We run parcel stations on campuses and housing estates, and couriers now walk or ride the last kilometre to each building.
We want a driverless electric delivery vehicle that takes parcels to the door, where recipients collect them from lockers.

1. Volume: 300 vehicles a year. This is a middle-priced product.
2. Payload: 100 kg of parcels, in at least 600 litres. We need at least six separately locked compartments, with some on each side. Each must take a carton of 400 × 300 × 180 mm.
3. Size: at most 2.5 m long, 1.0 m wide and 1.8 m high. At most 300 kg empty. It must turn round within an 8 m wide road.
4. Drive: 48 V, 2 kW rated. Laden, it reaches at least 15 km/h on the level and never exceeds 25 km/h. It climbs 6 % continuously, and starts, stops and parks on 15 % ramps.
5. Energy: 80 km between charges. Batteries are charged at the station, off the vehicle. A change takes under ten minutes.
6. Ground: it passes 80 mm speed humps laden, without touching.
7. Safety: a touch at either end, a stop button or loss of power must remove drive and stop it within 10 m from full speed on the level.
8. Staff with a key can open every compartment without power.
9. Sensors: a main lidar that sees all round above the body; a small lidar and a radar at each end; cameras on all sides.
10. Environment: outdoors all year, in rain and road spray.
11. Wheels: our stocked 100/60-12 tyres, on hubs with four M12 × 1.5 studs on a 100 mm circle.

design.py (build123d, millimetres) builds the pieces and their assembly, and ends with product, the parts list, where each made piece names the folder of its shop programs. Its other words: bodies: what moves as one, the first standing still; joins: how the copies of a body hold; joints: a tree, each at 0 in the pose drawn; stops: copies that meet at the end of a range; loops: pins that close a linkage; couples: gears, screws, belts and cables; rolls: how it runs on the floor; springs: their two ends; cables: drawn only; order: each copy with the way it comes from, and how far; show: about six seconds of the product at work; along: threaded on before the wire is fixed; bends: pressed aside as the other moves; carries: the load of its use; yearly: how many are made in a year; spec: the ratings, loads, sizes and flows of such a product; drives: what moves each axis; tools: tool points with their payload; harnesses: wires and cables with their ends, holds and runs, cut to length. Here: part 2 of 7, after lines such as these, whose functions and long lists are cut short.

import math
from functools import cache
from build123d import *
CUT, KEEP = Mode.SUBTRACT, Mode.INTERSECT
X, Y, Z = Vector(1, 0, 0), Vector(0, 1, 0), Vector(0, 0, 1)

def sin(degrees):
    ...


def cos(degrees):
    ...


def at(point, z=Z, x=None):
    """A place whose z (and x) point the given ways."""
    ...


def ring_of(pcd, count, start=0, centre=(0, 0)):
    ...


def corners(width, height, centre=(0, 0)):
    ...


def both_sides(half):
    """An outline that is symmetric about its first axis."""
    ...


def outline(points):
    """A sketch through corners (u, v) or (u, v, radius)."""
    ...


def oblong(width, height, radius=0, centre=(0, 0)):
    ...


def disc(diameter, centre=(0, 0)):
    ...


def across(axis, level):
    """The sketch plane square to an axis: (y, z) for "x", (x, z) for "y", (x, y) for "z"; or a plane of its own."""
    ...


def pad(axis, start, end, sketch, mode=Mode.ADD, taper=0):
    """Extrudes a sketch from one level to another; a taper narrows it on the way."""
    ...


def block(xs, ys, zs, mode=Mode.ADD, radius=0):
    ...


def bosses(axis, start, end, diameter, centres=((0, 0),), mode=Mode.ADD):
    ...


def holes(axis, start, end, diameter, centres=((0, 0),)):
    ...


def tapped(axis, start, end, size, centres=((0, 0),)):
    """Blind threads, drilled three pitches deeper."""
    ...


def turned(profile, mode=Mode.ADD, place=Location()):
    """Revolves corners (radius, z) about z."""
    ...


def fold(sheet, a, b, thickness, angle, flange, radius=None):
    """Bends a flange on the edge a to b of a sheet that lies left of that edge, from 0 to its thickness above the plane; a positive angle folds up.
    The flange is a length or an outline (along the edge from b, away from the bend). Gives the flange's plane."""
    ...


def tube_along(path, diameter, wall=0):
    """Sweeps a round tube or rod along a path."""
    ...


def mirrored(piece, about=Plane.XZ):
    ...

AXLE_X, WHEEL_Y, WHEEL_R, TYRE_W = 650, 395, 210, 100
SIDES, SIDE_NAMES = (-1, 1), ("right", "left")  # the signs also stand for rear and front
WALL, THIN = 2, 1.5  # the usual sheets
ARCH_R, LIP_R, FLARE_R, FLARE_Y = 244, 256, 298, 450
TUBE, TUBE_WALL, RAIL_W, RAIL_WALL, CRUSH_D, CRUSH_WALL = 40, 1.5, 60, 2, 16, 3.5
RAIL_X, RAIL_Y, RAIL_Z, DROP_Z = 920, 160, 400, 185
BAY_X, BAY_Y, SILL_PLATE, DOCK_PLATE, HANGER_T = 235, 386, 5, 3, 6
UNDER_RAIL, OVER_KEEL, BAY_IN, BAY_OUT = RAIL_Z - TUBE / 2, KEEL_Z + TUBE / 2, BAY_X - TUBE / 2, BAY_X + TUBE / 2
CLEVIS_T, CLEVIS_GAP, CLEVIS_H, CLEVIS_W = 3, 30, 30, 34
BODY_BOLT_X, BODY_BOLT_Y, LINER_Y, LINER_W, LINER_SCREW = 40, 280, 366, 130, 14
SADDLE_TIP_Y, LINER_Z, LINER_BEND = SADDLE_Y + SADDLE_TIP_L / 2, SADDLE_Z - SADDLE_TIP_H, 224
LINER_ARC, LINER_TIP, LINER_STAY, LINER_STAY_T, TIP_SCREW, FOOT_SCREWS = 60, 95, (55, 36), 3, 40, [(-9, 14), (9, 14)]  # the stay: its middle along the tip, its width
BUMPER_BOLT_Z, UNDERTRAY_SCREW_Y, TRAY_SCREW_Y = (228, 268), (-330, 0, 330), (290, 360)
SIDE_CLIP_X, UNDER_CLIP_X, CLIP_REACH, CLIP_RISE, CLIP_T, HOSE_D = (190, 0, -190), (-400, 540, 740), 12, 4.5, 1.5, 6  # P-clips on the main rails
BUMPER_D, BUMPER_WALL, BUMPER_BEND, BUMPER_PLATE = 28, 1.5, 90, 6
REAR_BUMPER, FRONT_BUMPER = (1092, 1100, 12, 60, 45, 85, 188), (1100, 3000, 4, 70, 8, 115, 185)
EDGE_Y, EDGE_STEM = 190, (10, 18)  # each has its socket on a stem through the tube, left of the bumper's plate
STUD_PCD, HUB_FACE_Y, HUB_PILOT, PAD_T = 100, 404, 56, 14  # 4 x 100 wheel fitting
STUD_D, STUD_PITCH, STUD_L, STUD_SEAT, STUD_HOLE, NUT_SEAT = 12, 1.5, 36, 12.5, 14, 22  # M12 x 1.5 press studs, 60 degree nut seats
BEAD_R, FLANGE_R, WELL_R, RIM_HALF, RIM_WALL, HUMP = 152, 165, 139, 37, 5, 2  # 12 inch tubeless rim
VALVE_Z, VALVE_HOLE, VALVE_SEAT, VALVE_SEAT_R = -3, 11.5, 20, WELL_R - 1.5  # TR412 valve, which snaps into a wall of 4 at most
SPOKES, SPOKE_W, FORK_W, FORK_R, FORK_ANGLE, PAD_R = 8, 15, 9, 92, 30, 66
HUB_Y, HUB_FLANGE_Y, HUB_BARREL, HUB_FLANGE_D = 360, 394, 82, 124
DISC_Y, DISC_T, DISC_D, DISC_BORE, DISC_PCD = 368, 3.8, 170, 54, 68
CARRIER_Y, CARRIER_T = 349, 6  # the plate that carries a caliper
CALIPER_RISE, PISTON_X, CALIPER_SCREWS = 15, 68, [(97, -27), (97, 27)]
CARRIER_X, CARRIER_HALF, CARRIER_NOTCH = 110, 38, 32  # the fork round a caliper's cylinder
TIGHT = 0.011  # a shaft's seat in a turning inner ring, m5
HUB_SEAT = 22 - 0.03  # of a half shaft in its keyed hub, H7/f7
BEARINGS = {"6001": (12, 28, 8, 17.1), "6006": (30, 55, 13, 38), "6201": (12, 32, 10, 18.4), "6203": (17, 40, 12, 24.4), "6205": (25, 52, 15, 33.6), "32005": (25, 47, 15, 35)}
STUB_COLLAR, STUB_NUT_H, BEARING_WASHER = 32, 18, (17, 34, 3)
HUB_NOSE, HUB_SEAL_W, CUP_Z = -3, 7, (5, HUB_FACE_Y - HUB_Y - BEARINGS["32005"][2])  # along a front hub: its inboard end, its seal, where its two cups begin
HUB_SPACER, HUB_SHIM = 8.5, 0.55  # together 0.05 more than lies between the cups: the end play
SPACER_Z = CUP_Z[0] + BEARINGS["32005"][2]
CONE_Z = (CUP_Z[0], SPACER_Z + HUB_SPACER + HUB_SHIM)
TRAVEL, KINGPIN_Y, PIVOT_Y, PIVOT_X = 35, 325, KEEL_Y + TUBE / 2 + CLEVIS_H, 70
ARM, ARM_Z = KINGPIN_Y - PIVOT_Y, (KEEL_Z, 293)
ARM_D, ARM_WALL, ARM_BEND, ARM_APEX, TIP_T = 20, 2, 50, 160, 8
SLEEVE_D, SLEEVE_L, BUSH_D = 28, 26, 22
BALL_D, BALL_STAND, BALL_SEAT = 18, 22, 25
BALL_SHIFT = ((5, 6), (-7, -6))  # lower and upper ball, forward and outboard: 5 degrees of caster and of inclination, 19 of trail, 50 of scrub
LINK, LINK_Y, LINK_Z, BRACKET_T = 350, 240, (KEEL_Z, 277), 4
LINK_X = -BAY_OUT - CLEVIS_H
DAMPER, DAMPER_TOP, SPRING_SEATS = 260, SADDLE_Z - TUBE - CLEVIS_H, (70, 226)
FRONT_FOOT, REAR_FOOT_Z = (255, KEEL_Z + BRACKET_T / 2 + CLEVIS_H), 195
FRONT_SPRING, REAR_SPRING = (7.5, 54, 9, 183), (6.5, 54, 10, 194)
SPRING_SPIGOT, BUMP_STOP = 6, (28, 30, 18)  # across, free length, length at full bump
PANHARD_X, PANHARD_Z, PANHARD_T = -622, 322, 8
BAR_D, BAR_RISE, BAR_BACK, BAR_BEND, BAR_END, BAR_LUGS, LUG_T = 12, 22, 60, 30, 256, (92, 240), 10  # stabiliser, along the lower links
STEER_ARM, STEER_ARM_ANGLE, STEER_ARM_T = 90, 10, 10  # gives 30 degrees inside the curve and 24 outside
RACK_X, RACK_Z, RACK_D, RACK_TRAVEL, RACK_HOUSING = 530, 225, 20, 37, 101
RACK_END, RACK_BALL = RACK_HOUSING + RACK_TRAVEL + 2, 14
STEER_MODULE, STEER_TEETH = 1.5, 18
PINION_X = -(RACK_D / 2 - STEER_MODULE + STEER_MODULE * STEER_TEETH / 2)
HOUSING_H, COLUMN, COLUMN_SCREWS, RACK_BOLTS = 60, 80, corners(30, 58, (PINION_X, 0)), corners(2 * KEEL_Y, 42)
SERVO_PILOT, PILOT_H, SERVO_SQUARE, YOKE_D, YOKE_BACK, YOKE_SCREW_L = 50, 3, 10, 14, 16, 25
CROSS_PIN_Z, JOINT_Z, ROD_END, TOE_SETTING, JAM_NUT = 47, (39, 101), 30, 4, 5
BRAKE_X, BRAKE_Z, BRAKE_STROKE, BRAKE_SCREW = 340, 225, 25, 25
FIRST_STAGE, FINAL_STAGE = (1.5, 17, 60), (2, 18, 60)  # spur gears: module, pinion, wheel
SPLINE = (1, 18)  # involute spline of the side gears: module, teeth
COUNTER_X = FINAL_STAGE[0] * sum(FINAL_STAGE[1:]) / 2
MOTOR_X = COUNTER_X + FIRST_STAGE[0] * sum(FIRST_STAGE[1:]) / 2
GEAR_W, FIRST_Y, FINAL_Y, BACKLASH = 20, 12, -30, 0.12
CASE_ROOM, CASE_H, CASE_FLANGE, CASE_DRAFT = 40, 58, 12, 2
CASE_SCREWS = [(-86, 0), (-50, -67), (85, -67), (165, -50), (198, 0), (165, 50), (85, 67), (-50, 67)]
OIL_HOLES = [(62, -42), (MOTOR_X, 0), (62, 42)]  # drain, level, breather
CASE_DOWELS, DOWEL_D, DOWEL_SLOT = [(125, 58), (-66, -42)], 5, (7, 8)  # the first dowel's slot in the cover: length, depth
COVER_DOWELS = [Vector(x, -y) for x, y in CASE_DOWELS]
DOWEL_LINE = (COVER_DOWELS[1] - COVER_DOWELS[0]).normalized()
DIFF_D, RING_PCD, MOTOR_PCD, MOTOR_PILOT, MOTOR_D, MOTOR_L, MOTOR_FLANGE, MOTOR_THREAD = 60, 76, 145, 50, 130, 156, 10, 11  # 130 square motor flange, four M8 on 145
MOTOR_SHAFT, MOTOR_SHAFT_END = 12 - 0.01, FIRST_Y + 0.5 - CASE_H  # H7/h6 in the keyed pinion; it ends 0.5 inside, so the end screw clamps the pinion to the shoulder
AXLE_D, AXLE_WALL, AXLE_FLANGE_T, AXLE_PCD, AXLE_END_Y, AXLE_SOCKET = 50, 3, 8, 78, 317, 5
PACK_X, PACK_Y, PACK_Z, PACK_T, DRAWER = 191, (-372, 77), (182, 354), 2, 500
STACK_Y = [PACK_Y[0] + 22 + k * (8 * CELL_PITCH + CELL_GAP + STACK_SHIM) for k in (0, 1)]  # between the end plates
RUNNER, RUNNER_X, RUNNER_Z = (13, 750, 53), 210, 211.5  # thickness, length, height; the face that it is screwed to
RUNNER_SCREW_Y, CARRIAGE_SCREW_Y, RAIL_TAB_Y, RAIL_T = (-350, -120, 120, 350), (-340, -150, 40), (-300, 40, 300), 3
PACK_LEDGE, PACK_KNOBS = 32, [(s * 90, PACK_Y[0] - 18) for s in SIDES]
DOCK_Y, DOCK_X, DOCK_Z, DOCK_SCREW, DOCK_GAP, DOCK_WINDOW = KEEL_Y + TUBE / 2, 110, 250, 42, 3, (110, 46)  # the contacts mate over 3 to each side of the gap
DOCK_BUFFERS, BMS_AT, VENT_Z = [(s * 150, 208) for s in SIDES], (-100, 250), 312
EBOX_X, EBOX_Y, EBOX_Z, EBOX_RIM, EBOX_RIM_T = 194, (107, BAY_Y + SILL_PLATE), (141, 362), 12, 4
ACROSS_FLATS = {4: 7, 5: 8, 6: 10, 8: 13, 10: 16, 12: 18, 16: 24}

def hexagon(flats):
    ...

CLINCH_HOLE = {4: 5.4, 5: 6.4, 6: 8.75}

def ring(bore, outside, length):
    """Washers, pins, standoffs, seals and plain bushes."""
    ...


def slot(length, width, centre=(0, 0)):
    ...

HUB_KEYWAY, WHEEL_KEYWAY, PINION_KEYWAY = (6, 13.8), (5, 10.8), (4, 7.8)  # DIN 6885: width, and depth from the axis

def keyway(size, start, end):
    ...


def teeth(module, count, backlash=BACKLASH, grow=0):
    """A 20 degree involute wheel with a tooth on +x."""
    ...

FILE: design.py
def make_dock_plate():
    """Holds the dock's socket and the drawer's buffers; the electrical box rests on its ledge."""
    t, (left, z), right = DOCK_PLATE, DOCK_BUFFERS[0], DOCK_X + 68
    low, top = EBOX_Z[0] + t, DOCK_Z + 36
    with BuildPart() as plate:
        pad("y", 0, t, [(left - 15, low), (right, low), (right, top, 8), (DOCK_X - 68, top, 8), (DOCK_X - 68, OVER_KEEL, 8), (left + 15, OVER_KEEL, 8), (left + 15, z + 12, 8), (left - 15, z + 12, 8)])
        fold(across("y", t), (left - 15, low), (right, low), t, -90, 24)
        pad("y", 0, t, oblong(62, 30, 3, (DOCK_X, DOCK_Z)), CUT)
        holes("y", 0, t, 5.5, [*((DOCK_X + s * DOCK_SCREW, DOCK_Z) for s in SIDES), *DOCK_BUFFERS])
    return plate.part


@cache
def hose_clip():
    """A rubber-lined P-clip about its screw; the hose lies along x."""
    with BuildPart() as clip:
        block((-6, 6), (-7, CLIP_REACH), (0, CLIP_T))
        bosses("x", -6, 6, 2 * CLIP_RISE - 0.2, [(CLIP_REACH, CLIP_RISE)])
        holes("x", -6, 6, HOSE_D, [(CLIP_REACH, CLIP_RISE)])
        holes("z", 0, CLIP_T, 5.3)
    return clip.part


def make_undertray():
    with BuildPart() as tray:
        pad("z", 0, WALL, oblong(2 * BAY_OUT, 2 * BAY_Y - 6, 10))
        holes("z", 0, WALL, 5.5, [(s * BAY_X, y) for s in SIDES for y in UNDERTRAY_SCREW_Y])
    return tray.part


@cache
def make_arch_liner():
    """Flat under a saddle tip and curved round the tyre to its stay; toward -x it runs down to the bay beam, and keeps the spray from battery and electrics."""
    a, b, c, d = corners(TUBE, LINER_W)
    sheet, heel, tab = Plane.XY.offset(-WALL), 6, 18
    depth = LINER_Z - OVER_KEEL
    drop, reach = depth - ARCH_R - 2 * WALL - heel, AXLE_X - BAY_X
    with BuildPart() as liner:
        pad("z", -WALL, 0, [a, b, c, d])
        tip = fold(sheet, b, c, WALL, -LINER_ARC, LINER_TIP, LINER_BEND)
        holes(tip, 0, WALL, 5.5, [(LINER_W / 2 + k * TIP_SCREW, LINER_STAY[0]) for k in SIDES])
        skirt = fold(sheet, d, a, WALL, -90, [(0, 0), (LINER_W, 0), (LINER_W, 15), (LINER_W - 12, drop), (12, drop), (0, 15)], ARCH_R)
        fold(skirt, (LINER_W / 2 + tab, drop), (LINER_W / 2 - tab, drop), WALL, 90, reach + 10 - TUBE / 2 - ARCH_R - WALL - heel, heel)
        holes("z", -depth, 0, 5.5, [(-reach, 0), *((0, k * LINER_SCREW) for k in SIDES)])
    return liner.part


@cache
def make_liner_stay():
    """A channel from a drop post along +y; the tip of an arch liner is screwed under its web."""
    t, half, middle = LINER_STAY_T, LINER_STAY[1] / 2, LINER_Y - RAIL_Y - TUBE / 2
    end = middle + TIP_SCREW + 10
    with BuildPart() as stay:
        block((-half, half), (2 * t, end), (0, t))
        fold(Plane.XY, (-half, 2 * t), (half, 2 * t), t, 90, [(0, 0), (2 * half, 0), (2 * half, 17, 4), (0, 17, 4)])
        fold(Plane.XY, (half, 5 * t), (half, end - 20), t, 90, 8)
        fold(Plane.XY, (-half, end - 20), (-half, 5 * t), t, 90, 8)
        holes("y", 0, t, 5.5, FOOT_SCREWS)
        holes("z", 0, t, 3.8, [(0, middle + k * TIP_SCREW) for k in SIDES])
    return stay.part


# ---------------------------------------------------------------- bumpers
def bumper_path(sizes):
    nose, sweep_r, sweep_angle, straight, end_angle, end, _ = sizes
    with BuildLine(mode=Mode.PRIVATE) as line:
        middle = CenterArc((nose - sweep_r, 0), sweep_r, -sweep_angle, 2 * sweep_angle)
        for way, u in ((-1, 0), (1, 1)):
            run = Line(middle @ u, middle @ u + (middle % u) * way * straight)
            bend = JernArc(run @ 1, run % 1, BUMPER_BEND, way * end_angle)
            Line(bend @ 1, bend @ 1 + (bend % 1) * end)
    return line.wire()


def edge_stem(sizes):
    """Where a safety edge's stem crosses the bumper's centre line."""
    nose, sweep_r, *_ = sizes
    return nose - sweep_r + math.sqrt(sweep_r**2 - EDGE_Y**2), EDGE_Y if sizes == FRONT_BUMPER else -EDGE_Y


def bumper(sizes):
    x, y = edge_stem(sizes)
    with BuildPart() as bar:
        tube_along(bumper_path(sizes), BUMPER_D, BUMPER_WALL)
        holes("x", x - BUMPER_D, x + BUMPER_D, EDGE_STEM[0] + 0.5, [(y, 0)])
    return bar.part


def make_rear_bumper():
    return bumper(REAR_BUMPER)


def make_front_bumper():
    return bumper(FRONT_BUMPER)


def bumper_plate(sizes):
    nose, sweep_r, *_, level = sizes
    t, outer, inner = BUMPER_PLATE, RAIL_Y + TUBE / 2, RAIL_Y - TUBE / 2
    radius = 10
    root, height = RAIL_X + t + radius, BUMPER_BOLT_Z[1] - level + 4
    with BuildPart() as plate:
        pad("z", -t / 2, t / 2, both_sides([(nose, outer), (root, outer), (root, inner), (nose - 60, inner, 25)]))
        pad("z", -t, t, disc(2 * sweep_r - BUMPER_D, (nose - sweep_r, 0)), KEEP)
        for y in (outer, -inner):
            fold(Plane.XY.offset(-t / 2), (root, y), (root, y - TUBE), t, 90, [(0, 0), (TUBE, 0), (TUBE, height, 8), (0, height, 8)], radius)
        holes("x", RAIL_X, root, 9, [(s * RAIL_Y, z - level) for s in SIDES for z in BUMPER_BOLT_Z])
    return plate.part


def make_rear_bumper_plate():
    return bumper_plate(REAR_BUMPER)


def make_front_bumper_plate():
    return bumper_plate(FRONT_BUMPER)


def contact_strip(sizes, edge):
    """A safety edge from one end of a bumper round to the other."""
    path, (proud, height), (x, y) = bumper_path(sizes), edge, edge_stem(sizes)
    out = max(((path % 0).cross(Z) * s for s in SIDES), key=lambda way: way.X)
    section = outline(both_sides([(0, height / 2), (BUMPER_D / 2 + proud, height / 2, height / 2 - 2)])) - disc(BUMPER_D)
    with BuildPart() as strip:
        sweep(Plane(path @ 0, x_dir=out, z_dir=path % 0) * section, path)
        bosses("x", x - EDGE_STEM[1], x + EDGE_STEM[1], EDGE_STEM[0], [(y, 0)])
    return strip.part


@cache
def bumper_plug():
    ribs = BUMPER_D / 2 - BUMPER_WALL + 0.03  # its ribs are drawn as one round, squeezed into the tube
    with BuildPart() as plug:
        turned([(0, -12), (ribs - 1, -12), (ribs, -10), (ribs, 0), (BUMPER_D / 2, 0), (BUMPER_D / 2, 4, 3), (0, 4)])
    return plug.part


def bumper_ends(sizes):
    path = bumper_path(sizes)
    return [at(path @ 0, -(path % 0)), at(path @ 1, path % 1)]


# ---------------------------------------------------------------- wheels, hubs and brakes; z points outboard
PAD_Z = HUB_FACE_Y - WHEEL_Y
RIM_EDGE = RIM_HALF + RIM_WALL
RIM_BED = [(BEAD_R, RIM_HALF, 3), (BEAD_R, 24, 3), (BEAD_R + HUMP, 21, 2), (WELL_R, 15, 4)]  # bead seat, hump and well
RIM_OUTSIDE = both_sides([(r, -z, *blend) for r, z, *blend in [(FLANGE_R, RIM_EDGE), (FLANGE_R, RIM_HALF, 2), *RIM_BED]])
SEAT_DEPTH = (NUT_SEAT - STUD_HOLE) * cos(30)
RIM_INSIDE = [(BEAD_R - 3.4, RIM_EDGE, 8), (BEAD_R - 3.8, 25.4, 3), (WELL_R - RIM_WALL, 17.8, 9), (WELL_R - RIM_WALL - 0.3, PAD_Z), (WELL_R - 4.8, -17.8, 9), (BEAD_R - 3.8, -25.4, 3), (BEAD_R - 3.4, -RIM_EDGE, 8)]


@cache
def spider():
    """The centre pad with its eight forked spokes, drafted from their back face."""
    reach, half = 56, 180 / SPOKES
    along, beside = Vector(cos(FORK_ANGLE), sin(FORK_ANGLE)), Vector(-sin(FORK_ANGLE), cos(FORK_ANGLE))
    fork = Vector(FORK_R, 0)
    knee = fork + beside * (FORK_W / 2) + along * ((SPOKE_W / 2 - FORK_W / 2 * cos(FORK_ANGLE)) / sin(FORK_ANGLE))
    flank = [(Vector(PAD_R + 2, SPOKE_W / 2), 10), (knee, 15), (fork + beside * (FORK_W / 2) + along * reach, 0), (Vector(FLANGE_R, 0).rotate(Axis.Z, half - 2), 0)]
    window = both_sides([(*tuple(p.rotate(Axis.Z, -half))[:2], r) for p, r in flank])
    tip = fork - beside * (FORK_W / 2) + along * (reach + 10)
    crotch = [(FORK_R + FORK_W / 2 / sin(FORK_ANGLE), 0, 4), (tip.X, -tip.Y), (tip.X, tip.Y)]
    with BuildPart() as part:
        turned([(0, PAD_Z), (WELL_R - 2, PAD_Z), (WELL_R - 2, PAD_Z + 7), (WELL_R - 18, PAD_Z + PAD_T), (0, PAD_Z + PAD_T)])
        for k in range(SPOKES):
            pad(Plane.XY.rotated((0, 0, 2 * half * k)), PAD_Z, PAD_Z + PAD_T, window, CUT, -3)
            pad(Plane.XY.rotated((0, 0, 2 * half * k + half)), PAD_Z, PAD_Z + PAD_T, crotch, CUT, -3)
    return part.part


@cache
def make_wheel():
    with BuildPart() as wheel:
        turned(RIM_OUTSIDE + RIM_INSIDE)
        add(spider())
        turned([(0, 0), (HUB_PILOT / 2 + 1, 0), (HUB_PILOT / 2 + 1, PAD_Z), (HUB_PILOT / 2, PAD_Z + 1), (HUB_PILOT / 2, RIM_EDGE), (0, RIM_EDGE)], CUT)
        for centre in ring_of(STUD_PCD, 4):
            turned([(0, -PAD_T), (STUD_HOLE / 2, -PAD_T), (STUD_HOLE / 2, -SEAT_DEPTH), (NUT_SEAT / 2, 0), (0, 0)], CUT, Pos(*centre, PAD_Z + PAD_T))
        holes("x", PAD_R + 50, FLANGE_R, VALVE_HOLE, [(0, VALVE_Z)])
        holes("x", VALVE_SEAT_R, FLANGE_R, VALVE_SEAT, [(0, VALVE_Z)])
    return wheel.part


@cache
def tyre():
    w = TYRE_W / 2
    with BuildPart() as part:
        turned([(BEAD_R, 25), (BEAD_R, RIM_HALF, 3), (FLANGE_R + 1, RIM_HALF), (FLANGE_R + 3, w - 3, 3), (WHEEL_R - 18, w + 1, 9), (WHEEL_R, 22, 45), (WHEEL_R, -22, 45), (WHEEL_R - 18, -w - 1, 9), (FLANGE_R + 3, 3 - w, 3), (FLANGE_R + 1, -RIM_HALF),
                (BEAD_R, -RIM_HALF, 3), (BEAD_R, -25), (FLANGE_R + 4, -30), (WHEEL_R - 25, 8 - w), (WHEEL_R - 10, -18), (WHEEL_R - 10, 18), (WHEEL_R - 25, w - 8), (FLANGE_R + 4, 30)])
        sipes = [Rot(0, 0, 15 * k + 3.75 * s) * Pos(WHEEL_R - 7, 0, s * 34) * Rot(0, -s * 30, 0) * Rot(s * 35, 0, 0) for k in range(24) for s in SIDES]
        with Locations(sipes):
            Box(8, 4, 52, mode=CUT)
    return part.part


@cache
def valve():
    with BuildPart() as part:
        turned([(0, -3), (8, -3), (8, 0), (6, 0), (6, 9), (4, 16), (4, 26), (0, 26)])
    return part.part


@cache
def wheel_stud():
    """Its knurl bites into the hub's flange; the origin lies under the head."""
    r, knurl = STUD_D / 2, STUD_SEAT / 2 + 0.04
    with BuildPart() as part:
        turned([(0, -STUD_L), (r - 1, -STUD_L), (r, 1 - STUD_L), (r, -9), (knurl, -8), (knurl, 0), (8.75, 0), (8.75, 4, 1.5), (0, 4)])
    return part.part


@cache
def wheel_nut():
    """A closed cone nut; the origin lies in the wheel's face."""
    with BuildPart() as nut:
        turned([(0, -SEAT_DEPTH), (STUD_HOLE / 2, -SEAT_DEPTH), (NUT_SEAT / 2, 0), (NUT_SEAT / 2, 2), (9, 2), (9, 19, 4), (0, 19)])
        pad("z", 2, 14, hexagon(19))
        holes("z", -SEAT_DEPTH, 16, STUD_D)
    return nut.part


@cache
def make_hub_cap():
    r = HUB_PILOT / 2
    with BuildPart() as cap:
        turned([(r - 2, -5), (r - 0.5, -5), (r + 0.048, -4), (r + 0.048, 0), (r + 2, 0), (r + 1, 14, 4), (0, 14), (0, 12), (r - 2, 12)])
    return cap.part


def hub_outside(nose=0):
    disc_face, back, face = DISC_Y + DISC_T - HUB_Y, HUB_FLANGE_Y - HUB_Y, HUB_FACE_Y - HUB_Y
    a, b, c, d = DISC_BORE / 2 - 0.1, HUB_BARREL / 2, HUB_FLANGE_D / 2, HUB_PILOT / 2 - 0.05
    return [(a - 0.5, nose), (a, nose + 0.5), (a, disc_face), (b, disc_face), (b, back), (c - 1, back), (c, back + 1), (c, face - 1), (c - 1, face), (d, face), (d, face + 7), (d - 1, face + 8)]


def hub_holes():
    holes("z", HUB_FLANGE_Y - HUB_Y, HUB_FACE_Y - HUB_Y, STUD_SEAT, ring_of(STUD_PCD, 4))
    tapped("z", DISC_Y + DISC_T - HUB_Y, DISC_Y + DISC_T - HUB_Y + 14, 6, ring_of(DISC_PCD, 4, 45))


@cache
def make_front_hub():
    outside = BEARINGS["32005"][1]
    r, face = (outside - 0.03) / 2, HUB_FACE_Y - HUB_Y  # P7, for outer rings that turn in aluminium
    with BuildPart() as hub:
        turned([*hub_outside(HUB_NOSE), (r + 0.5, face + 8), (r, face + 7.5), (r, CUP_Z[1]), (r - 3, CUP_Z[1]), (r - 3, SPACER_Z), (r, SPACER_Z), (r, HUB_NOSE + 0.5), (r + 0.5, HUB_NOSE)])
        hub_holes()
    return hub.part


@cache
def make_rear_hub():
    nose, face = CARRIER_Y - HUB_Y, HUB_FACE_Y - HUB_Y
    with BuildPart() as hub:
        turned([(11.5, nose), (16, nose), (16.5, nose + 0.5), (16.5, 0), *hub_outside(), (23.5, face + 8), (23.5, face), (11, face), (11, nose + 0.5)])
        keyway(HUB_KEYWAY, nose, face)
        hub_holes()
    return hub.part


@cache
def make_brake_disc():
    with BuildPart() as part:
        bosses("z", 0, DISC_T, DISC_D)
        holes("z", 0, DISC_T, DISC_BORE)
        holes("z", 0, DISC_T, 6.6, ring_of(DISC_PCD, 4, 45))
        holes("z", 0, DISC_T, 7, ring_of(DISC_D - 22, 8) + ring_of(DISC_D - 42, 8, 22.5))
    return part.part


@cache
def caliper(parking):
    """It stands on the carrier's outer face; its cylinder, with the parking motor if it has one, lies in the carrier's open notch."""
    gap = DISC_Y - CARRIER_Y - CARRIER_T
    with BuildPart() as part:
        pad("z", 0, 28, both_sides([(52, 20, 6), (84, 36, 10), (108, 36, 9)]))
        block((0, DISC_D / 2 + 3), (-40, 40), (gap - 0.3, gap + DISC_T + 0.3), CUT)
        bosses("z", -66 if parking else -18, 0, 30, [(PISTON_X, 0)])
        holes("z", 0, 18, 8, CALIPER_SCREWS)
    return part.part


def caliper_fork():
    """The end of a carrier, as corners of its outline: the notch is open away from the axle, so a caliper comes off with its hose on."""
    return [(x, CALIPER_RISE - z, r) for x, z, r in both_sides([(CARRIER_X, CARRIER_HALF, 10), (CARRIER_X, CARRIER_NOTCH / 2, 4), (PISTON_X - CARRIER_NOTCH / 2, CARRIER_NOTCH / 2, 15)])]


def caliper_holes(axis, start, end):
    holes(axis, start, end, 9, [(x, CALIPER_RISE + z) for x, z in CALIPER_SCREWS])


# ---------------------------------------------------------------- front suspension; a wishbone turns about x and reaches along +y
ARM_CENTRE = ARM_APEX - ARM_BEND


def wishbone_path():
    eye = Vector(PIVOT_X, -ARM_CENTRE)
    splay = math.degrees(math.acos(ARM_BEND / eye.length) + math.atan2(eye.Y, eye.X))
    with BuildLine(mode=Mode.PRIVATE) as line:
        bow = CenterArc((0, ARM_CENTRE), ARM_BEND, splay, 180 - 2 * splay)
        for way, u in ((-1, 0), (1, 1)):
            Line(bow @ u, bow @ u + (bow % u) * way * (math.sqrt(eye.length**2 - ARM_BEND**2) - 10))
    return line.wire()


@cache
def make_wishbone():
    with BuildPart() as arm:
        tube_along(wishbone_path(), ARM_D, ARM_WALL)
        holes("x", -2 * PIVOT_X, 2 * PIVOT_X, SLEEVE_D)
    return arm.part


@cache
def ball_plate(shift):
    """It is turned over for the right side."""
    x, y = shift[0], ARM + shift[1]
    with BuildPart() as plate:
        pad("z", -TIP_T / 2, TIP_T / 2, [(-32, ARM_CENTRE), (-32, ARM - 28, 10), (x - 16, y + 19, 16), (x + 16, y + 19, 16), (32, ARM - 28, 10), (32, ARM_CENTRE)])
        holes("z", -TIP_T, TIP_T, 2 * ARM_BEND + ARM_D, [(0, ARM_CENTRE)])
        holes("z", -TIP_T, TIP_T, BALL_SEAT, [(x, y)])
    return plate.part


def make_lower_ball_plate():
    return ball_plate(BALL_SHIFT[0])


def make_upper_ball_plate():
    return ball_plate(BALL_SHIFT[1])


@cache
def make_damper_seat():
    r = ARM_BEND - ARM_D / 2
    with BuildPart() as plate:
        bosses("z", -BRACKET_T / 2, BRACKET_T / 2, 2 * r, [(0, ARM_CENTRE)])
        block((-r, r), (ARM_CENTRE - r, ARM_CENTRE - 12), (-BRACKET_T, BRACKET_T), CUT)
    return plate.part


@cache
def make_sleeve():
    with BuildPart() as sleeve:
        turned(both_sides([(BUSH_D / 2, SLEEVE_L / 2 - 0.5), (BUSH_D / 2 + 0.5, SLEEVE_L / 2), (SLEEVE_D / 2, SLEEVE_L / 2)]))
    return sleeve.part


@cache
def rubber_bush():
    with BuildPart() as bush:
        turned(both_sides([(5.05, CLEVIS_GAP / 2), (8, CLEVIS_GAP / 2), (8, SLEEVE_L / 2), (BUSH_D / 2 + 0.1, SLEEVE_L / 2)]))
    return bush.part


def socket_room():
    """The ball's seat and its mouth toward +z."""
    Sphere(BALL_D / 2 + 0.05, mode=CUT)
    turned([(0, 0), (4, 0), (10.5, 11), (0, 11)], CUT)


@cache
def ball_socket():
    r = BALL_SEAT / 2 + 0.03
    with BuildPart() as socket:
        turned([(0, -12), (r + 2, -12, 3), (r + 2, -TIP_T / 2), (r, -TIP_T / 2), (r, 6), (r - 1, 7), (0, 7)])
        socket_room()
    return socket.part


@cache
def ball_stud(stand=BALL_STAND, length=19):
    """With its boot."""
    # the shank is drawn straight and the boot as a collar
    with BuildPart() as stud:
        Sphere(BALL_D / 2)
        turned([(0, 0), (4.5, 0), (4.5, stand - 10), (11, stand - 9, 2), (11, stand - 3, 2), (9, stand), (5, stand), (5, stand + length), (0, stand + length)])
    return stud.part


@cache
def rod_end_socket():
    with BuildPart() as socket:
        turned([(0, -12), (13, -12, 4), (13, 7, 1), (0, 7)])
        bosses("x", 0, ROD_END, 13, [(0, 0)])
        bosses("x", ROD_END, ROD_END + 26, 10)
        socket_room()
    return socket.part


@cache
def rack_end_socket():
    with BuildPart() as socket:
        turned([(0, -RACK_BALL - 14), (5, -RACK_BALL - 14), (5, -RACK_BALL), (15, -RACK_BALL), (15, 3, 2), (0, 3)])
        Sphere(BALL_D / 2 + 0.05, mode=CUT)
    return socket.part


WEB_Y = CARRIER_Y - KINGPIN_Y
KNUCKLE_Z = (ARM_Z[0] + BALL_STAND - WHEEL_R, ARM_Z[1] - BALL_STAND - WHEEL_R)


@cache
def make_left_knuckle():
    """A channel about the steering axis, at the height of the wheel's centre."""
    t, r, half = CARRIER_T, 8, 35
    low, high = KNUCKLE_Z[0] + t + r, KNUCKLE_Z[1] - t - r
    (x0, y0), (x1, y1) = BALL_SHIFT
    ear = lambda u, y: [(0, 0), (2 * half, 0), (2 * half, 12), (u + 14, WEB_Y - r + 17 - y, 12), (u - 14, WEB_Y - r + 17 - y, 12), (0, 12)]
    neck = lambda z, s: [(half + 5, z - s * 0.5, 4), (half + 16, CALIPER_RISE + s * CARRIER_HALF, 10)]
    with BuildPart() as knuckle:
        pad("y", WEB_Y, WEB_Y + t, [(-half, low), (half, low), *neck(low, -1), *caliper_fork(), *neck(high, 1)[::-1], (half, high), (-half, high)])
        fold(across("y", WEB_Y + t), (-half, low), (half, low), t, 90, ear(half - x0, y0), r)
        fold(across("y", WEB_Y + t), (half, high), (-half, high), t, 90, ear(half + x1, y1), r)
        caliper_holes("y", WEB_Y, WEB_Y + t)
        holes("y", WEB_Y, WEB_Y + t, 16)
        for z, shift in zip(KNUCKLE_Z, BALL_SHIFT):
            holes("z", 0, z, 10.2, [shift])
    return knuckle.part


def make_right_knuckle():
    return mirrored(make_left_knuckle())


STEER_BALL = (-STEER_ARM * cos(STEER_ARM_ANGLE), -STEER_ARM * sin(STEER_ARM_ANGLE))


@cache
def make_steering_arm():
    x, y = STEER_BALL
    with BuildPart() as arm:
        pad("z", -STEER_ARM_T / 2, STEER_ARM_T / 2, [(35, WEB_Y), (-58, WEB_Y, 20), (x - 25, y + 3, 15), (x - 3, y - 23, 15), (-22, -1, 10), (-11, 13, 6), (35, 13, 5)])
        holes("z", -STEER_ARM_T, STEER_ARM_T, 10.3, [STEER_BALL])
    return arm.part


CENTRE_HOLE = (3 * sin(30) / cos(30), 3)


def threaded_end(shoulder, end):
    """An M16 end with its relief and centre hole, as corners of a turned profile."""
    return [(6.5, shoulder), (6.5, shoulder + 4), (8, shoulder + 4), (8, end - 1.5), (6.5, end), (CENTRE_HOLE[0], end), (0, end - CENTRE_HOLE[1])]


STUB_SEAT, STUB_SHOULDER = HUB_Y + CONE_Z[0] - CARRIER_Y, HUB_FACE_Y - CARRIER_Y - 2.5


@cache
def make_stub_axle():
    """The hub's seal runs on its ground collar."""
    seat, r, collar = STUB_SEAT, BEARINGS["32005"][0] / 2, STUB_COLLAR / 2
    with BuildPart() as stub:
        turned([(0, -5), (7, -5), (7.95, -4), (7.95, CARRIER_T), (collar, CARRIER_T), (collar, seat), (r, seat, 0.6), (r, STUB_SHOULDER - 0.5), (r - 0.5, STUB_SHOULDER), *threaded_end(STUB_SHOULDER, STUB_SHOULDER + 26.5)])
    return stub.part


@cache
def hub_cone():
    bore, _, width, shoulder = BEARINGS["32005"]
    with BuildPart() as cone:
        turned([(bore / 2, 0, 0.7), (shoulder / 2, 0), (shoulder / 2, width), (bore / 2, width, 0.7)])
    return cone.part


def make_hub_spacer():
    """The nut clamps both cones on it with 80 N m. Shims of 0.5 to 1.25, chosen by dial gauge, set the end play to between 0.03 and 0.08."""
    return ring(BEARINGS["32005"][0] + 0.3, STUB_COLLAR, HUB_SPACER)


@cache
def stub_nut():
    """Its flange covers the face of the cone, so the washer isn't bent."""
    with BuildPart() as nut:
        pad("z", 0, STUB_NUT_H, hexagon(ACROSS_FLATS[16]))
        turned([(0, 0), (17, 0), (17, 2.4), (11, 5), (0, 5)])
        holes("z", 0, STUB_NUT_H, 16)
    return nut.part


@cache
def grease_cap():
    """Closes a front hub over its nut; its bead lies on the hub's end."""
    r, t, top = BEARINGS["32005"][1] / 2 + 0.02, 0.8, 17.4
    with BuildPart() as cap:
        turned([(r - t, -6), (r - 0.4, -6), (r, -5), (r, 0), (r + 1.5, 0), (r + 1.5, 2 * t), (r - 1, 2 * t), (r - 2, top, 4), (0, top), (0, top - t), (r - 2 - t, top - t, 4 - t), (r - 1 - t, t), (r - t, t)])
    return cap.part


def damper_eye(z):
    bosses("x", -SLEEVE_L / 2, SLEEVE_L / 2, SLEEVE_D, [(0, z)])
    holes("x", -CLEVIS_GAP, CLEVIS_GAP, BUSH_D, [(0, z)])


PISTON_Z = (95, 107)


@cache
def damper_tube(bump, droop):
    """From the lower eye up. Its top meets the bump stop, which keeps the piston 4 off the bottom of the bore."""
    seat, top = SPRING_SEATS[0], SPRING_SEATS[1] - SPRING_SPIGOT - BUMP_STOP[2] - bump
    with BuildPart() as tube:
        turned([(0, 8), (9, 8), (9, 26), (14, 32), (14, seat - 4), (27, seat - 4), (27, seat), (18.5, seat), (18.5, seat + SPRING_SPIGOT), (14, seat + SPRING_SPIGOT), (14, top), (0, top)])
        holes("z", PISTON_Z[0] - bump - 4, PISTON_Z[1] + droop, 24)
        holes("z", PISTON_Z[1], DAMPER, 10.1)
        damper_eye(0)
    return tube.part


@cache
def damper_rod():
    with BuildPart() as rod:
        turned([(0, PISTON_Z[0]), (11.95, PISTON_Z[0]), (11.95, PISTON_Z[1]), (5, PISTON_Z[1]), (5, SPRING_SEATS[1] + 12), (0, SPRING_SEATS[1] + 12)])
    return rod.part


@cache
def damper_head():
    """The upper eye with the spring's seat; it screws onto the rod."""
    seat = SPRING_SEATS[1]
    with BuildPart() as head:
        turned([(5, seat - SPRING_SPIGOT), (18.5, seat - SPRING_SPIGOT), (18.5, seat), (27, seat), (27, seat + 4), (9, seat + 6), (9, DAMPER - 8), (0, DAMPER - 8), (0, seat + 14), (5, seat + 14)])
        damper_eye(DAMPER)
    return head.part


@cache
def bump_stop():
    """It grips the damper's rod under the head."""
    (d, length, _), top = BUMP_STOP, SPRING_SEATS[1] - SPRING_SPIGOT
    with BuildPart() as stop:
        turned([(4.9, top - length), (d / 2 - 4, top - length), (d / 2, top - length + 8, 6), (d / 2, top), (4.9, top)])
    return stop.part


def coil(sizes):
    """The room that the coils take as fitted."""
    return ring(sizes[1] - 2 * sizes[0], sizes[1], SPRING_SEATS[1] - SPRING_SEATS[0])


def make_front_spring():
    return coil(FRONT_SPRING)


def make_rear_spring():
    return coil(REAR_SPRING)


# ---------------------------------------------------------------- steering gear, about the middle of the rack
HOUSING_FRONT = AXLE_X - PIVOT_X - TUBE / 2 - RACK_X
HOUSING_PLAN = both_sides([(HOUSING_FRONT, RACK_HOUSING), (-17, RACK_HOUSING, 2), (-17, 37, 12), (PINION_X - 28, 37, 6)])
RACK_BUSH, WIPER, LOW_BEARING_Z, SENSOR_SCREWS = (26, 15), 4, -22, [(0, -22), (0, 22)]
TOP_BEARING_Z = HOUSING_H / 2 - PILOT_H - BEARINGS["6201"][2]
LOW_SEAT, TOP_SEAT = 27.98, 31.98  # N7, for the outer rings of the 6001 and the 6201


def make_rack_housing():
    top = HOUSING_H / 2
    with BuildPart() as housing:
        pad("z", -top, top, HOUSING_PLAN)
        holes("y", -RACK_HOUSING, RACK_HOUSING, RACK_BUSH[0])
        turned([(0, -top), (11, -top), (11, LOW_BEARING_Z), (LOW_SEAT / 2, LOW_BEARING_Z), (LOW_SEAT / 2, LOW_BEARING_Z + 8), (TOP_SEAT / 2, LOW_BEARING_Z + 8), (TOP_SEAT / 2, top - 0.5), (TOP_SEAT / 2 + 0.5, top), (0, top)], CUT, Pos(PINION_X, 0))
        holes("x", -17, HOUSING_FRONT, 9, RACK_BOLTS)
        holes("x", 0, HOUSING_FRONT, YOKE_D)
        holes("x", YOKE_BACK - 1, HOUSING_FRONT, 16)
        tapped("z", top, top - 12, 6, COLUMN_SCREWS)
        tapped("z", -top, 10 - top, 4, [(PINION_X, y) for _, y in SENSOR_SCREWS])
    return housing.part


RACK_GAPS = 9  # to each side of the middle one; at full lock the last stays clear of the bush


def make_rack():
    m, r = STEER_MODULE, RACK_D / 2
    width = lambda depth: math.pi * m / 4 + BACKLASH / 2 + (m - depth) * math.tan(math.radians(20))
    with BuildPart() as rack:
        turned(both_sides([(0, RACK_END), (r - 0.5, RACK_END), (r, RACK_END - 0.5)]), place=at((0, 0, 0), Y, X))
        gaps = [[(depth - r, k * math.pi * m + s * width(depth)) for depth, s in ((-1, -1), (2.25 * m, -1), (2.25 * m, 1), (-1, 1))] for k in range(-RACK_GAPS, RACK_GAPS + 1)]
        pad("z", -r, r, Sketch([outline(gap) for gap in gaps]), CUT)
        for s in SIDES:
            tapped("y", s * RACK_END, s * (RACK_END - 17), 10)
    return rack.part


def make_rack_yoke():
    """A saddle behind the rack, opposite the pinion: its screw sets the mesh and takes up wear."""
    with BuildPart() as yoke:
        turned([(0, 7), (YOKE_D / 2 - 0.05, 7), (YOKE_D / 2 - 0.05, YOKE_BACK - 0.5), (YOKE_D / 2 - 0.55, YOKE_BACK), (0, YOKE_BACK)])
        holes("x", -YOKE_D, YOKE_D, RACK_D + 0.06)
    return yoke.part


def yoke_screw():
    with BuildPart() as part:
        bosses("z", -YOKE_SCREW_L, 0, 16)
        pad("z", -9, 0, hexagon(8), CUT)
    return part.part

def make_steering_pinion():
    low, end, seat = LOW_BEARING_Z, CROSS_PIN_Z + 10, 12.01 / 2  # m5
    with BuildPart() as pinion:
        turned([(0, low - 4), (5.5, low - 4), (seat, low - 3.5), (seat, low + 8), (9, low + 8), (9, 0), (9.5, 0), (9.5, TOP_BEARING_Z), (seat, TOP_BEARING_Z), (seat, end - 0.5), (5.5, end), (0, end)])
        pad("z", -GEAR_W / 2, GEAR_W / 2, teeth(STEER_MODULE, STEER_TEETH))
        holes("x", -10, 10, 4, [(0, CROSS_PIN_Z)])
    return pinion.part


def make_steering_column():
    """Stands the servo on the pinion's axis: its spigot enters the bearing's seat, and its bore takes the servo's pilot."""
    spigot, bore, r = (TOP_SEAT - 0.05) / 2, SERVO_PILOT / 2, COLUMN / 2
    with BuildPart() as column:
        turned([(13, -PILOT_H), (spigot - 0.5, -PILOT_H), (spigot, 0.5 - PILOT_H), (spigot, 0), (r - 0.5, 0), (r, 0.5), (r, COLUMN - 0.5), (r - 0.5, COLUMN), (bore + 0.5, COLUMN), (bore, COLUMN - 0.5), (bore, 8), (13, 8)])
        holes("z", 0, COLUMN, 6.6, [(x - PINION_X, y) for x, y in COLUMN_SCREWS])
    return column.part


def universal_joint():
    """Pinned to the pinion; the servo's square slides in its upper end."""
    low, high = JOINT_Z
    middle = (low + high) / 2
    with BuildPart() as joint:
        turned([(6, low), (11, low), (11, middle - 9), (8, middle - 5), (8, middle + 5), (11, middle + 9), (11, high), (0, high), (0, low + 19), (6, low + 19)])
        for axis in "xy":
            bosses(axis, -10, 10, 8, [(0, middle)])
        pad("z", high - 19, high, oblong(SERVO_SQUARE + 0.04, SERVO_SQUARE + 0.04), CUT)
        holes("x", -12, 12, 4, [(0, CROSS_PIN_Z)])
    return joint.part


def steering_servo():
    with BuildPart() as servo:
        pad("z", 0, 10, oblong(58, 70, 5))
        bosses("z", -PILOT_H, 0, SERVO_PILOT - 0.04)
        block((-35, 35), (-22, 22), (10, 64), radius=10)
        pad("x", -165, -35, oblong(60, 60, 10, (0, 38)))
        holes("z", 0, 10, 6.6, [(x - PINION_X, y) for x, y in COLUMN_SCREWS])
        turned([(0, -PILOT_H), (6.05, -PILOT_H), (6.05, 20), (19, 20), (19, 40), (0, 40)], CUT)
    return servo.part


def servo_output():
    tip = JOINT_Z[1] - 16 - HOUSING_H / 2 - COLUMN
    with BuildPart() as shaft:
        turned([(0, tip + 19), (6, tip + 19), (6, 20.05), (18.5, 20.05), (18.5, 39.95), (0, 39.95)])
        pad("z", tip, tip + 19, oblong(SERVO_SQUARE, SERVO_SQUARE) & disc(12))
    return shaft.part


def angle_sensor():
    with BuildPart() as sensor:
        pad("z", 0, 4, slot(56, 30))
        bosses("z", 4, 14, 28)
        holes("z", 0, 4, 4.5, SENSOR_SCREWS)
    return sensor.part


def tie_ends(side):
    return Vector(RACK_X, side * (RACK_END + RACK_BALL), RACK_Z), Vector(AXLE_X + STEER_BALL[0], side * (KINGPIN_Y + STEER_BALL[1]), RACK_Z)


TIE_ROD_END, TIE_FLATS, TIE_FLATS_Z = (tie_ends(1)[1] - tie_ends(1)[0]).length - ROD_END - TOE_SETTING - JAM_NUT, 14, 75


@cache
def make_tie_rod():
    """A spanner turns it on the rod end to set the toe."""
    end = TIE_ROD_END
    with BuildPart() as rod:
        turned([(5, ROD_END), (7.5, ROD_END), (8, ROD_END + 0.5), (8, end - 0.5), (7.5, end), (5, end), (5, end - 24), (4.25, end - 24), (4.25, ROD_END + 24), (5, ROD_END + 24)])
        for s in SIDES:
            block((-8, 8), (s * TIE_FLATS / 2, s * 9), (TIE_FLATS_Z - 8, TIE_FLATS_Z + 8), CUT)
    return rod.part


def jam_nut(size):
    with BuildPart() as nut:
        pad("z", 0, size / 2, hexagon(ACROSS_FLATS[size]))
        holes("z", 0, size / 2, size)
    return nut.part


# ---------------------------------------------------------------- brake unit; z runs from the electric cylinder into the master cylinder
def brake_cylinder():
    with BuildPart() as case:
        pad("z", -150, 0, oblong(66, 56, 6))
        pad("z", -150, -125, oblong(56, 80, 10, (0, -48)))
        pad("z", -125, -30, oblong(52, 52, 10, (0, -58)))
        holes("z", -16, 0, 8, [(s * BRAKE_SCREW, 0) for s in SIDES])
        holes("z", -40, 0, 16.1)
        holes("z", -50 - BRAKE_STROKE, -40, 26)
    return case.part


def brake_ram():
    with BuildPart() as ram:
        turned([(0, -50 - BRAKE_STROKE), (12.95, -50 - BRAKE_STROKE), (12.95, -40 - BRAKE_STROKE), (8, -40 - BRAKE_STROKE), (8, -2), (4, -2), (4, -18), (0, -18)])
    return ram.part


BRAKE_PORTS = (50, 70, 100, 120)


def master_cylinder():
    with BuildPart() as body:
        pad("z", BRACKET_T, BRACKET_T + 8, oblong(70, 36, 14))
        pad("z", BRACKET_T + 8, 135, oblong(32, 32, 8))
        pad("y", -60, -16, oblong(44, 80, 12, (0, 85)))  # reservoir
        holes("z", 0, 20, 9, [(s * BRAKE_SCREW, 0) for s in SIDES])
        holes("z", 0, 125, 19.1)
    return body.part


def master_piston():
    with BuildPart() as piston:
        turned([(0, -14), (4, -14), (4, -2), (7, -2), (7, 14), (9.5, 14), (9.5, 90), (0, 90)])
    return piston.part


# ---------------------------------------------------------------- rear axle; z runs along it
def case_plan(big, small):
    """Round the final wheel and round the motor's face."""
    lean = math.degrees(math.asin((big - small) / MOTOR_X))
    a, b = Vector(big * sin(lean), big * cos(lean)), Vector(MOTOR_X + small * sin(lean), small * cos(lean))
    c, d = Vector(b.X, -b.Y), Vector(a.X, -a.Y)
    return Face(Wire([Edge.make_three_point_arc(a, (-big, 0), d), Edge.make_line(d, c), Edge.make_three_point_arc(c, (MOTOR_X + small, 0), b), Edge.make_line(b, a)]))


@cache
def case_room(stock=0):
    with BuildPart() as room:
        grow = stock * sin(CASE_DRAFT)
        pad("z", -stock, CASE_ROOM, case_plan(66.5 + grow, 42.5 + grow), taper=CASE_DRAFT)
        fillet(room.edges().group_by(Axis.Z)[-1], 3)
    return room.part


@cache
def case_outside(stock=0):
    with BuildPart() as case:
        with BuildSketch(mode=Mode.PRIVATE) as flange:
            Polygon(*CASE_SCREWS, align=None)
            offset(amount=8 + stock * sin(CASE_DRAFT))
        pad("z", -stock, CASE_FLANGE, flange.face(), taper=CASE_DRAFT)
        pad("z", CASE_FLANGE, CASE_H + stock, case_plan(72, 47.5), taper=CASE_DRAFT)
    return case.part


CASE_SEATS = (("6006", 0, AXLE_D + 0.2, CASE_H), ("6203", COUNTER_X, 30, CASE_ROOM + 13.5))  # bearing, place, bore behind it and its end


def case_seats():
    for number, x, lip, end in CASE_SEATS:
        _, outside, width, _ = BEARINGS[number]
        r = outside / 2
        turned([(0, CASE_ROOM), (r + 0.5, CASE_ROOM), (r, CASE_ROOM + 0.5), (r, CASE_ROOM + width), (lip / 2, CASE_ROOM + width), (lip / 2, end), (0, end)], CUT, Pos(x, 0))
    holes("z", CASE_ROOM, CASE_H, 8, ring_of(AXLE_PCD, 4, 45))


def motor_case_outside(stock=0):
    """With four lugs, into which the motor is screwed from outside."""
    grow = stock * sin(CASE_DRAFT)
    with BuildPart() as case:
        add(case_outside(stock))
        for way in ring_of(2, 4, 45):
            pad(Plane((MOTOR_X, 0, 0), x_dir=way), -stock, CASE_H + stock, oblong(50 + 2 * grow, 23 + 2 * grow, 11 + grow, (MOTOR_PCD / 2 - 13.5, 0)), taper=CASE_DRAFT)
    return case.part


def make_motor_case():
    with BuildPart() as case:
        add(motor_case_outside())
        add(case_room(), mode=CUT)
        case_seats()
        holes("z", 0, CASE_FLANGE, 6, CASE_SCREWS)
        holes("z", 0, CASE_FLANGE, DOWEL_D, CASE_DOWELS)
        holes("z", CASE_ROOM, CASE_H, MOTOR_PILOT, [(MOTOR_X, 0)])
        tapped("z", CASE_H, CASE_H - MOTOR_THREAD, 8, ring_of(MOTOR_PCD, 4, 45, (MOTOR_X, 0)))
    return case.part


def make_cover_case():
    """One dowel locates it; the other only keeps it from turning, in a slot that points at the first."""
    with BuildPart() as case:
        add(case_outside())
        add(case_room(), mode=CUT)
        case_seats()
        holes("z", 0, CASE_FLANGE, 6.6, CASE_SCREWS)
        holes("z", 0, CASE_FLANGE, DOWEL_D, [tuple(COVER_DOWELS[1])[:2]])
        pad(Plane(COVER_DOWELS[0], x_dir=DOWEL_LINE), 0, DOWEL_SLOT[1], oblong(DOWEL_SLOT[0], DOWEL_D, DOWEL_D / 2), CUT)
        holes("z", CASE_ROOM, CASE_H, 10, OIL_HOLES)
    return case.part


def make_final_wheel():
    with BuildPart() as gear:
        pad("z", 0, GEAR_W, teeth(FINAL_STAGE[0], FINAL_STAGE[2]))
        turned([(0, 0), (DIFF_D / 2, 0), (DIFF_D / 2, GEAR_W - 1), (DIFF_D / 2 + 1, GEAR_W), (0, GEAR_W)], CUT)
        holes("z", 0, GEAR_W, 6, ring_of(RING_PCD, 6))
    return gear.part


def keyed_gear(module, count, bore, key_size):
    with BuildPart() as gear:
        pad("z", 0, GEAR_W, teeth(module, count))
        turned([(0, 0), (bore / 2 + 0.5, 0), (bore / 2, 0.5), (bore / 2, GEAR_W - 0.5), (bore / 2 + 0.5, GEAR_W), (0, GEAR_W)], CUT)
        keyway(key_size, 0, GEAR_W)
    return gear.part


def make_counter_wheel():
    return keyed_gear(FIRST_STAGE[0], FIRST_STAGE[2], 17, WHEEL_KEYWAY)


def make_motor_pinion():
    return keyed_gear(FIRST_STAGE[0], FIRST_STAGE[1], 12, PINION_KEYWAY)


def make_countershaft():
    end, seat = CASE_ROOM + BEARINGS["6203"][2], (17 + TIGHT) / 2
    with BuildPart() as shaft:
        turned([(0, -end), (8, -end), (seat, 0.5 - end), (seat, -CASE_ROOM), (11.5, -CASE_ROOM), (11.5, FIRST_Y), (seat, FIRST_Y), (seat, end - 0.5), (8, end), (0, end)])
        pad("z", FINAL_Y - 1, FINAL_Y + GEAR_W + 1, teeth(*FINAL_STAGE[:2]))
        pad("x", 5.5, 9, slot(18, 5, (0, FIRST_Y + GEAR_W / 2)), CUT)
    return shaft.part


def make_counter_spacer():
    return ring(17.2, 23, CASE_ROOM - FIRST_Y - GEAR_W)


def differential():
    r, flange, end, seat = DIFF_D / 2, FINAL_Y + GEAR_W, CASE_ROOM + BEARINGS["6006"][2], (30 + TIGHT) / 2
    with BuildPart() as cage:
        turned([(10.2, -end), (seat, -end), (seat, -CASE_ROOM), (19, -CASE_ROOM), (19, -36), (r, -36), (r, flange), (46, flange), (46, flange + 7), (r, flange + 7), (r, 36), (19, 36), (19, CASE_ROOM),
                (seat, CASE_ROOM), (seat, end), (10.2, end), (10.2, 32), (19, 32), (19, 10), (10.2, 10), (10.2, -10), (19, -10), (19, -32), (10.2, -32)])
        holes("z", flange, flange + 7, 6.6, ring_of(RING_PCD, 6))
    return cage.part


SHAFT_START, SPLINE_END, HUB_KEY_Y, SHAFT_SHOULDER, SEAL_LAND = 11, 34, 374, HUB_FACE_Y - 4, (30, AXLE_END_Y + 3)  # the land ends as the 6205's shoulder
SPLINE_RUN_OUT = [(10, SPLINE_END), (7.6, SPLINE_END + 4, 4), (7.6, SPLINE_END + 15, 8), (10, SPLINE_END + 22)]  # a neck for the hob


@cache
def side_gear():
    with BuildPart() as gear:
        bosses("z", 10.05, 31.95, 37.9)
        pad("z", 0, 40, teeth(*SPLINE, BACKLASH - 0.06, 0.1), CUT)
    return gear.part


@cache
def make_half_shaft():
    seat, land, hub = CARRIER_Y - BEARINGS["6205"][2], SEAL_LAND[0] / 2, HUB_SEAT / 2
    with BuildPart() as shaft:
        turned([(0, SHAFT_START + CENTRE_HOLE[1]), (CENTRE_HOLE[0], SHAFT_START), (10, SHAFT_START), *SPLINE_RUN_OUT, (10, CASE_H), (land - 0.5, CASE_H + 8), (land - 0.5, SEAL_LAND[1] - 2), (land, SEAL_LAND[1]), (land, seat), (12.5 + TIGHT / 2, seat), (12.5 + TIGHT / 2, CARRIER_Y - 1), (12, CARRIER_Y - 0.5), (hub, CARRIER_Y - 0.5),
                (hub, SHAFT_SHOULDER - 0.5), (10.5, SHAFT_SHOULDER), *threaded_end(SHAFT_SHOULDER, HUB_FACE_Y + 24)])
        pad("z", SHAFT_START, SPLINE_END + 4, disc(24) - teeth(*SPLINE), CUT)
        pad("x", 7.5, 12, slot(40, 6, (0, HUB_KEY_Y)), CUT)
    return shaft.part


MOTOR_BRAKE_Z, TERMINAL_Z = 108, (22, 102)


def traction_stator():
    """From its flange on z = 0 outward, with the terminal box toward +x and the spring-applied brake on its end."""
    r, back = MOTOR_D / 2, MOTOR_BRAKE_Z
    with BuildPart() as stator:
        pad("z", 0, MOTOR_FLANGE, oblong(MOTOR_D, MOTOR_D, 12) - disc(MOTOR_PILOT - 10))
        turned([(8.05, -3), (MOTOR_PILOT / 2 - 0.02, -3), (MOTOR_PILOT / 2 - 0.02, 0), (r - 1, 0), (r - 1, back), (r - 4, back), (r - 4, back + 3), (r - 1, back + 3), (r - 1, MOTOR_L, 6), (0, MOTOR_L),
                (0, 150), (8.05, 150), (8.05, 92), (37.5, 92), (37.5, 22), (8.05, 22)])
        for middle in (90, 180, 270):
            with Locations((0, 0, (MOTOR_FLANGE + back) / 2)), PolarLocations(r + 1, 5, middle - 24, 60):
                Box(10, 4, back - MOTOR_FLANGE - 8)
        block((r - 10, r + 18), (-22, 22), TERMINAL_Z)
        holes("z", 0, MOTOR_FLANGE, 9, ring_of(MOTOR_PCD, 4, 45))
    return stator.part


def traction_rotor():
    """The pinion slides on by hand, which spares the motor's bearings."""
    tip, shoulder, seat = MOTOR_SHAFT_END, FIRST_Y + GEAR_W - CASE_H, MOTOR_SHAFT / 2
    with BuildPart() as rotor:
        turned([(0, tip), (seat - 0.5, tip), (seat, tip + 0.5), (seat, shoulder), (8, shoulder), (8, 22.05), (37, 22.05), (37, 91.95), (8, 91.95), (8, 148), (0, 148)])
        pad("x", 3.5, 7, slot(16, 4, (0, shoulder - GEAR_W / 2)), CUT)
        holes("z", tip, tip + 10, 4)  # DIN 332 centre thread
    return rotor.part


@cache
def make_axle_tube():
    with BuildPart() as tube:
        pad("z", CASE_H - 4, AXLE_END_Y + AXLE_SOCKET, disc(AXLE_D) - disc(AXLE_D - 2 * AXLE_WALL))
    return tube.part


@cache
def make_axle_flange():
    with BuildPart() as flange:
        pad("z", 0, AXLE_FLANGE_T, oblong(82, 82, 13))
        holes("z", 0, AXLE_FLANGE_T, AXLE_D + 0.3)
        holes("z", 0, AXLE_FLANGE_T, 9, ring_of(AXLE_PCD, 4, 45))
    return flange.part


@cache
def make_axle_end():
    _, outside, width, _ = BEARINGS["6205"]
    end, r = CARRIER_Y - AXLE_END_Y, outside / 2
    with BuildPart() as housing:
        turned([(AXLE_D / 2 + 0.1, 0), (31, 0), (41, 10), (41, end - 0.5), (40.5, end), (r + 0.5, end), (r, end - 0.5), (r, end - width), (20, end - width), (20, end - width - 9), (17, end - width - 9), (17, AXLE_SOCKET), (AXLE_D / 2 + 0.1, AXLE_SOCKET)])
        tapped("z", end, end - 12, 6, ring_of(DISC_PCD, 4, 45))
    return housing.part


@cache
def make_caliper_plate():
    """Also keeps the wheel bearing in the axle's end."""
    with BuildPart() as plate:
        pad("y", -CARRIER_T / 2, CARRIER_T / 2, [(-39, -39, 24), (35, -39, 20), *caliper_fork(), (-39, 39, 24)])
        holes("y", -CARRIER_T, CARRIER_T, 46)
        holes("y", -CARRIER_T, CARRIER_T, 6.6, ring_of(DISC_PCD, 4, 45))
        caliper_holes("y", -CARRIER_T, CARRIER_T)
    return plate.part


REAR_FOOT_X = -math.sqrt(DAMPER**2 - (DAMPER_TOP - REAR_FOOT_Z) ** 2)  # from the axle


@cache
def link_bracket(top, t):
    """Its back is cut down to the damper's neck, so the damper's tube swings over it as the axle rolls."""
    with BuildPart() as plate:
        pad("y", -t / 2, t / 2, [(-82, -30, 14), (-15, -71, 20), (38, -71, 16), *top, (-16, 36, 20), (-38, 4, 10), (-82, 4, 14)])
        holes("y", -t, t, AXLE_D + 0.3)
        holes("y", -t, t, 10.3, [(REAR_FOOT_X, REAR_FOOT_Z - WHEEL_R), *((LINK_X - LINK + AXLE_X, z - WHEEL_R) for z in LINK_Z)])
    return plate.part


def make_link_bracket():
    return link_bracket(((38, 85, 16), (-4, 85, 16)), BRACKET_T)


def make_panhard_bracket():
    return link_bracket(((53, 133, 5), (8, 133, 3)), PANHARD_T)


@cache
def make_link():
    """From one eye along z to the other; the eyes lie along x."""
    with BuildPart() as link:
        pad("z", 10, LINK - 10, disc(ARM_D) - disc(ARM_D - 2 * ARM_WALL))
        holes("x", -ARM_D, ARM_D, SLEEVE_D, [(0, 0), (0, LINK)])
    return link.part


@cache
def make_bar_lug():
    with BuildPart() as lug:
        pad("z", 0, LUG_T, [(-17, -16, 14), (17, -16, 14), (12, BAR_RISE + 14, 6), (-12, BAR_RISE + 14, 6)])
        holes("z", 0, LUG_T, ARM_D + 0.3)
        holes("z", 0, LUG_T, BAR_D + 0.6, [(0, BAR_RISE + 0.2)])
        holes("y", BAR_RISE, BAR_RISE + 14, 6, [(0, LUG_T / 2)])
    return lug.part


def stabiliser_path():
    with BuildLine(mode=Mode.PRIVATE) as line:
        FilletPolyline((-BAR_END, -LINK_Y), (-BAR_BACK, -LINK_Y), (-BAR_BACK, LINK_Y), (-BAR_END, LINK_Y), radius=BAR_BEND)
    return line.wire()


def make_stabiliser():
    with BuildPart() as bar:
        tube_along(stabiliser_path(), BAR_D)
    return bar.part


# ---------------------------------------------------------------- battery drawer
@cache
def runner(inner):
    """A member of a ball runner, from the rail's face toward +x. The inner one's lugs meet the ends of a groove in the outer one."""
    # the balls are left out
    t, length, height = RUNNER
    lug = length / 2 - 14
    with BuildPart() as member:
        if inner:
            pad("y", -length / 2, length / 2, both_sides([(5.6, 21.9), (9.9, 21.9), (9.9, 14.9), (t, 14.9)]))
            block((5.6, 9.9), (lug, lug + 10), (-24.4, 24.4))
            holes("x", 5.6, t, 5, [(y, 0) for y in CARRIAGE_SCREW_Y])
        else:
            pad("y", -length / 2, length / 2, both_sides([(0, height / 2, 2), (t - 1, height / 2, 2), (t - 1, 15), (10, 15), (10, 22), (5.5, 22)]))
            block((5.5, 10), (lug - DRAWER, lug + 10 + DOCK_GAP), (-24.5, 24.5), CUT)
            holes("x", 0, 5.5, 5, [(y, 0) for y in RUNNER_SCREW_Y])
    return member.part


def make_battery_tray():
    """It stays on the runners. With the two knobs out, two people lift the pack off it by the side handles."""
    t, x = WALL, RUNNER_X - RUNNER[0] - 2 * WALL
    front, back, level = PACK_Y[0] - PACK_LEDGE, PACK_Y[1] + 1, PACK_Z[0] - WALL
    length, rise, sheet = back - PACK_Y[0] - 4, RUNNER_Z + 15 - level - 2 * t, Plane.XY.offset(level)
    half = [(x - 3, front, 8), (x - 3, PACK_Y[0] - 3), (x, PACK_Y[0]), (x, back - 4), (x - 4, back)]
    with BuildPart() as tray:
        pad("z", level, level + t, [*half, *((-p[0], *p[1:]) for p in reversed(half))])
        for edge in (((x, PACK_Y[0]), (x, back - 4)), ((-x, back - 4), (-x, PACK_Y[0]))):
            fold(sheet, *edge, t, 90, [(0, 0), (length, 0), (length, rise, 8), (0, rise, 8)])
        fold(sheet, (x - 4, back), (4 - x, back), t, 90, 14)
        block((-x + 35, x - 35), (PACK_Y[0] - 8, STACK_Y[1] + 14), (level, level + t), CUT, 10)
        holes("z", level, level + t, CLINCH_HOLE[6], PACK_KNOBS)
        holes("x", -RUNNER_X, RUNNER_X, 5.5, [(y, RUNNER_Z) for y in CARRIAGE_SCREW_Y])
    return tray.part
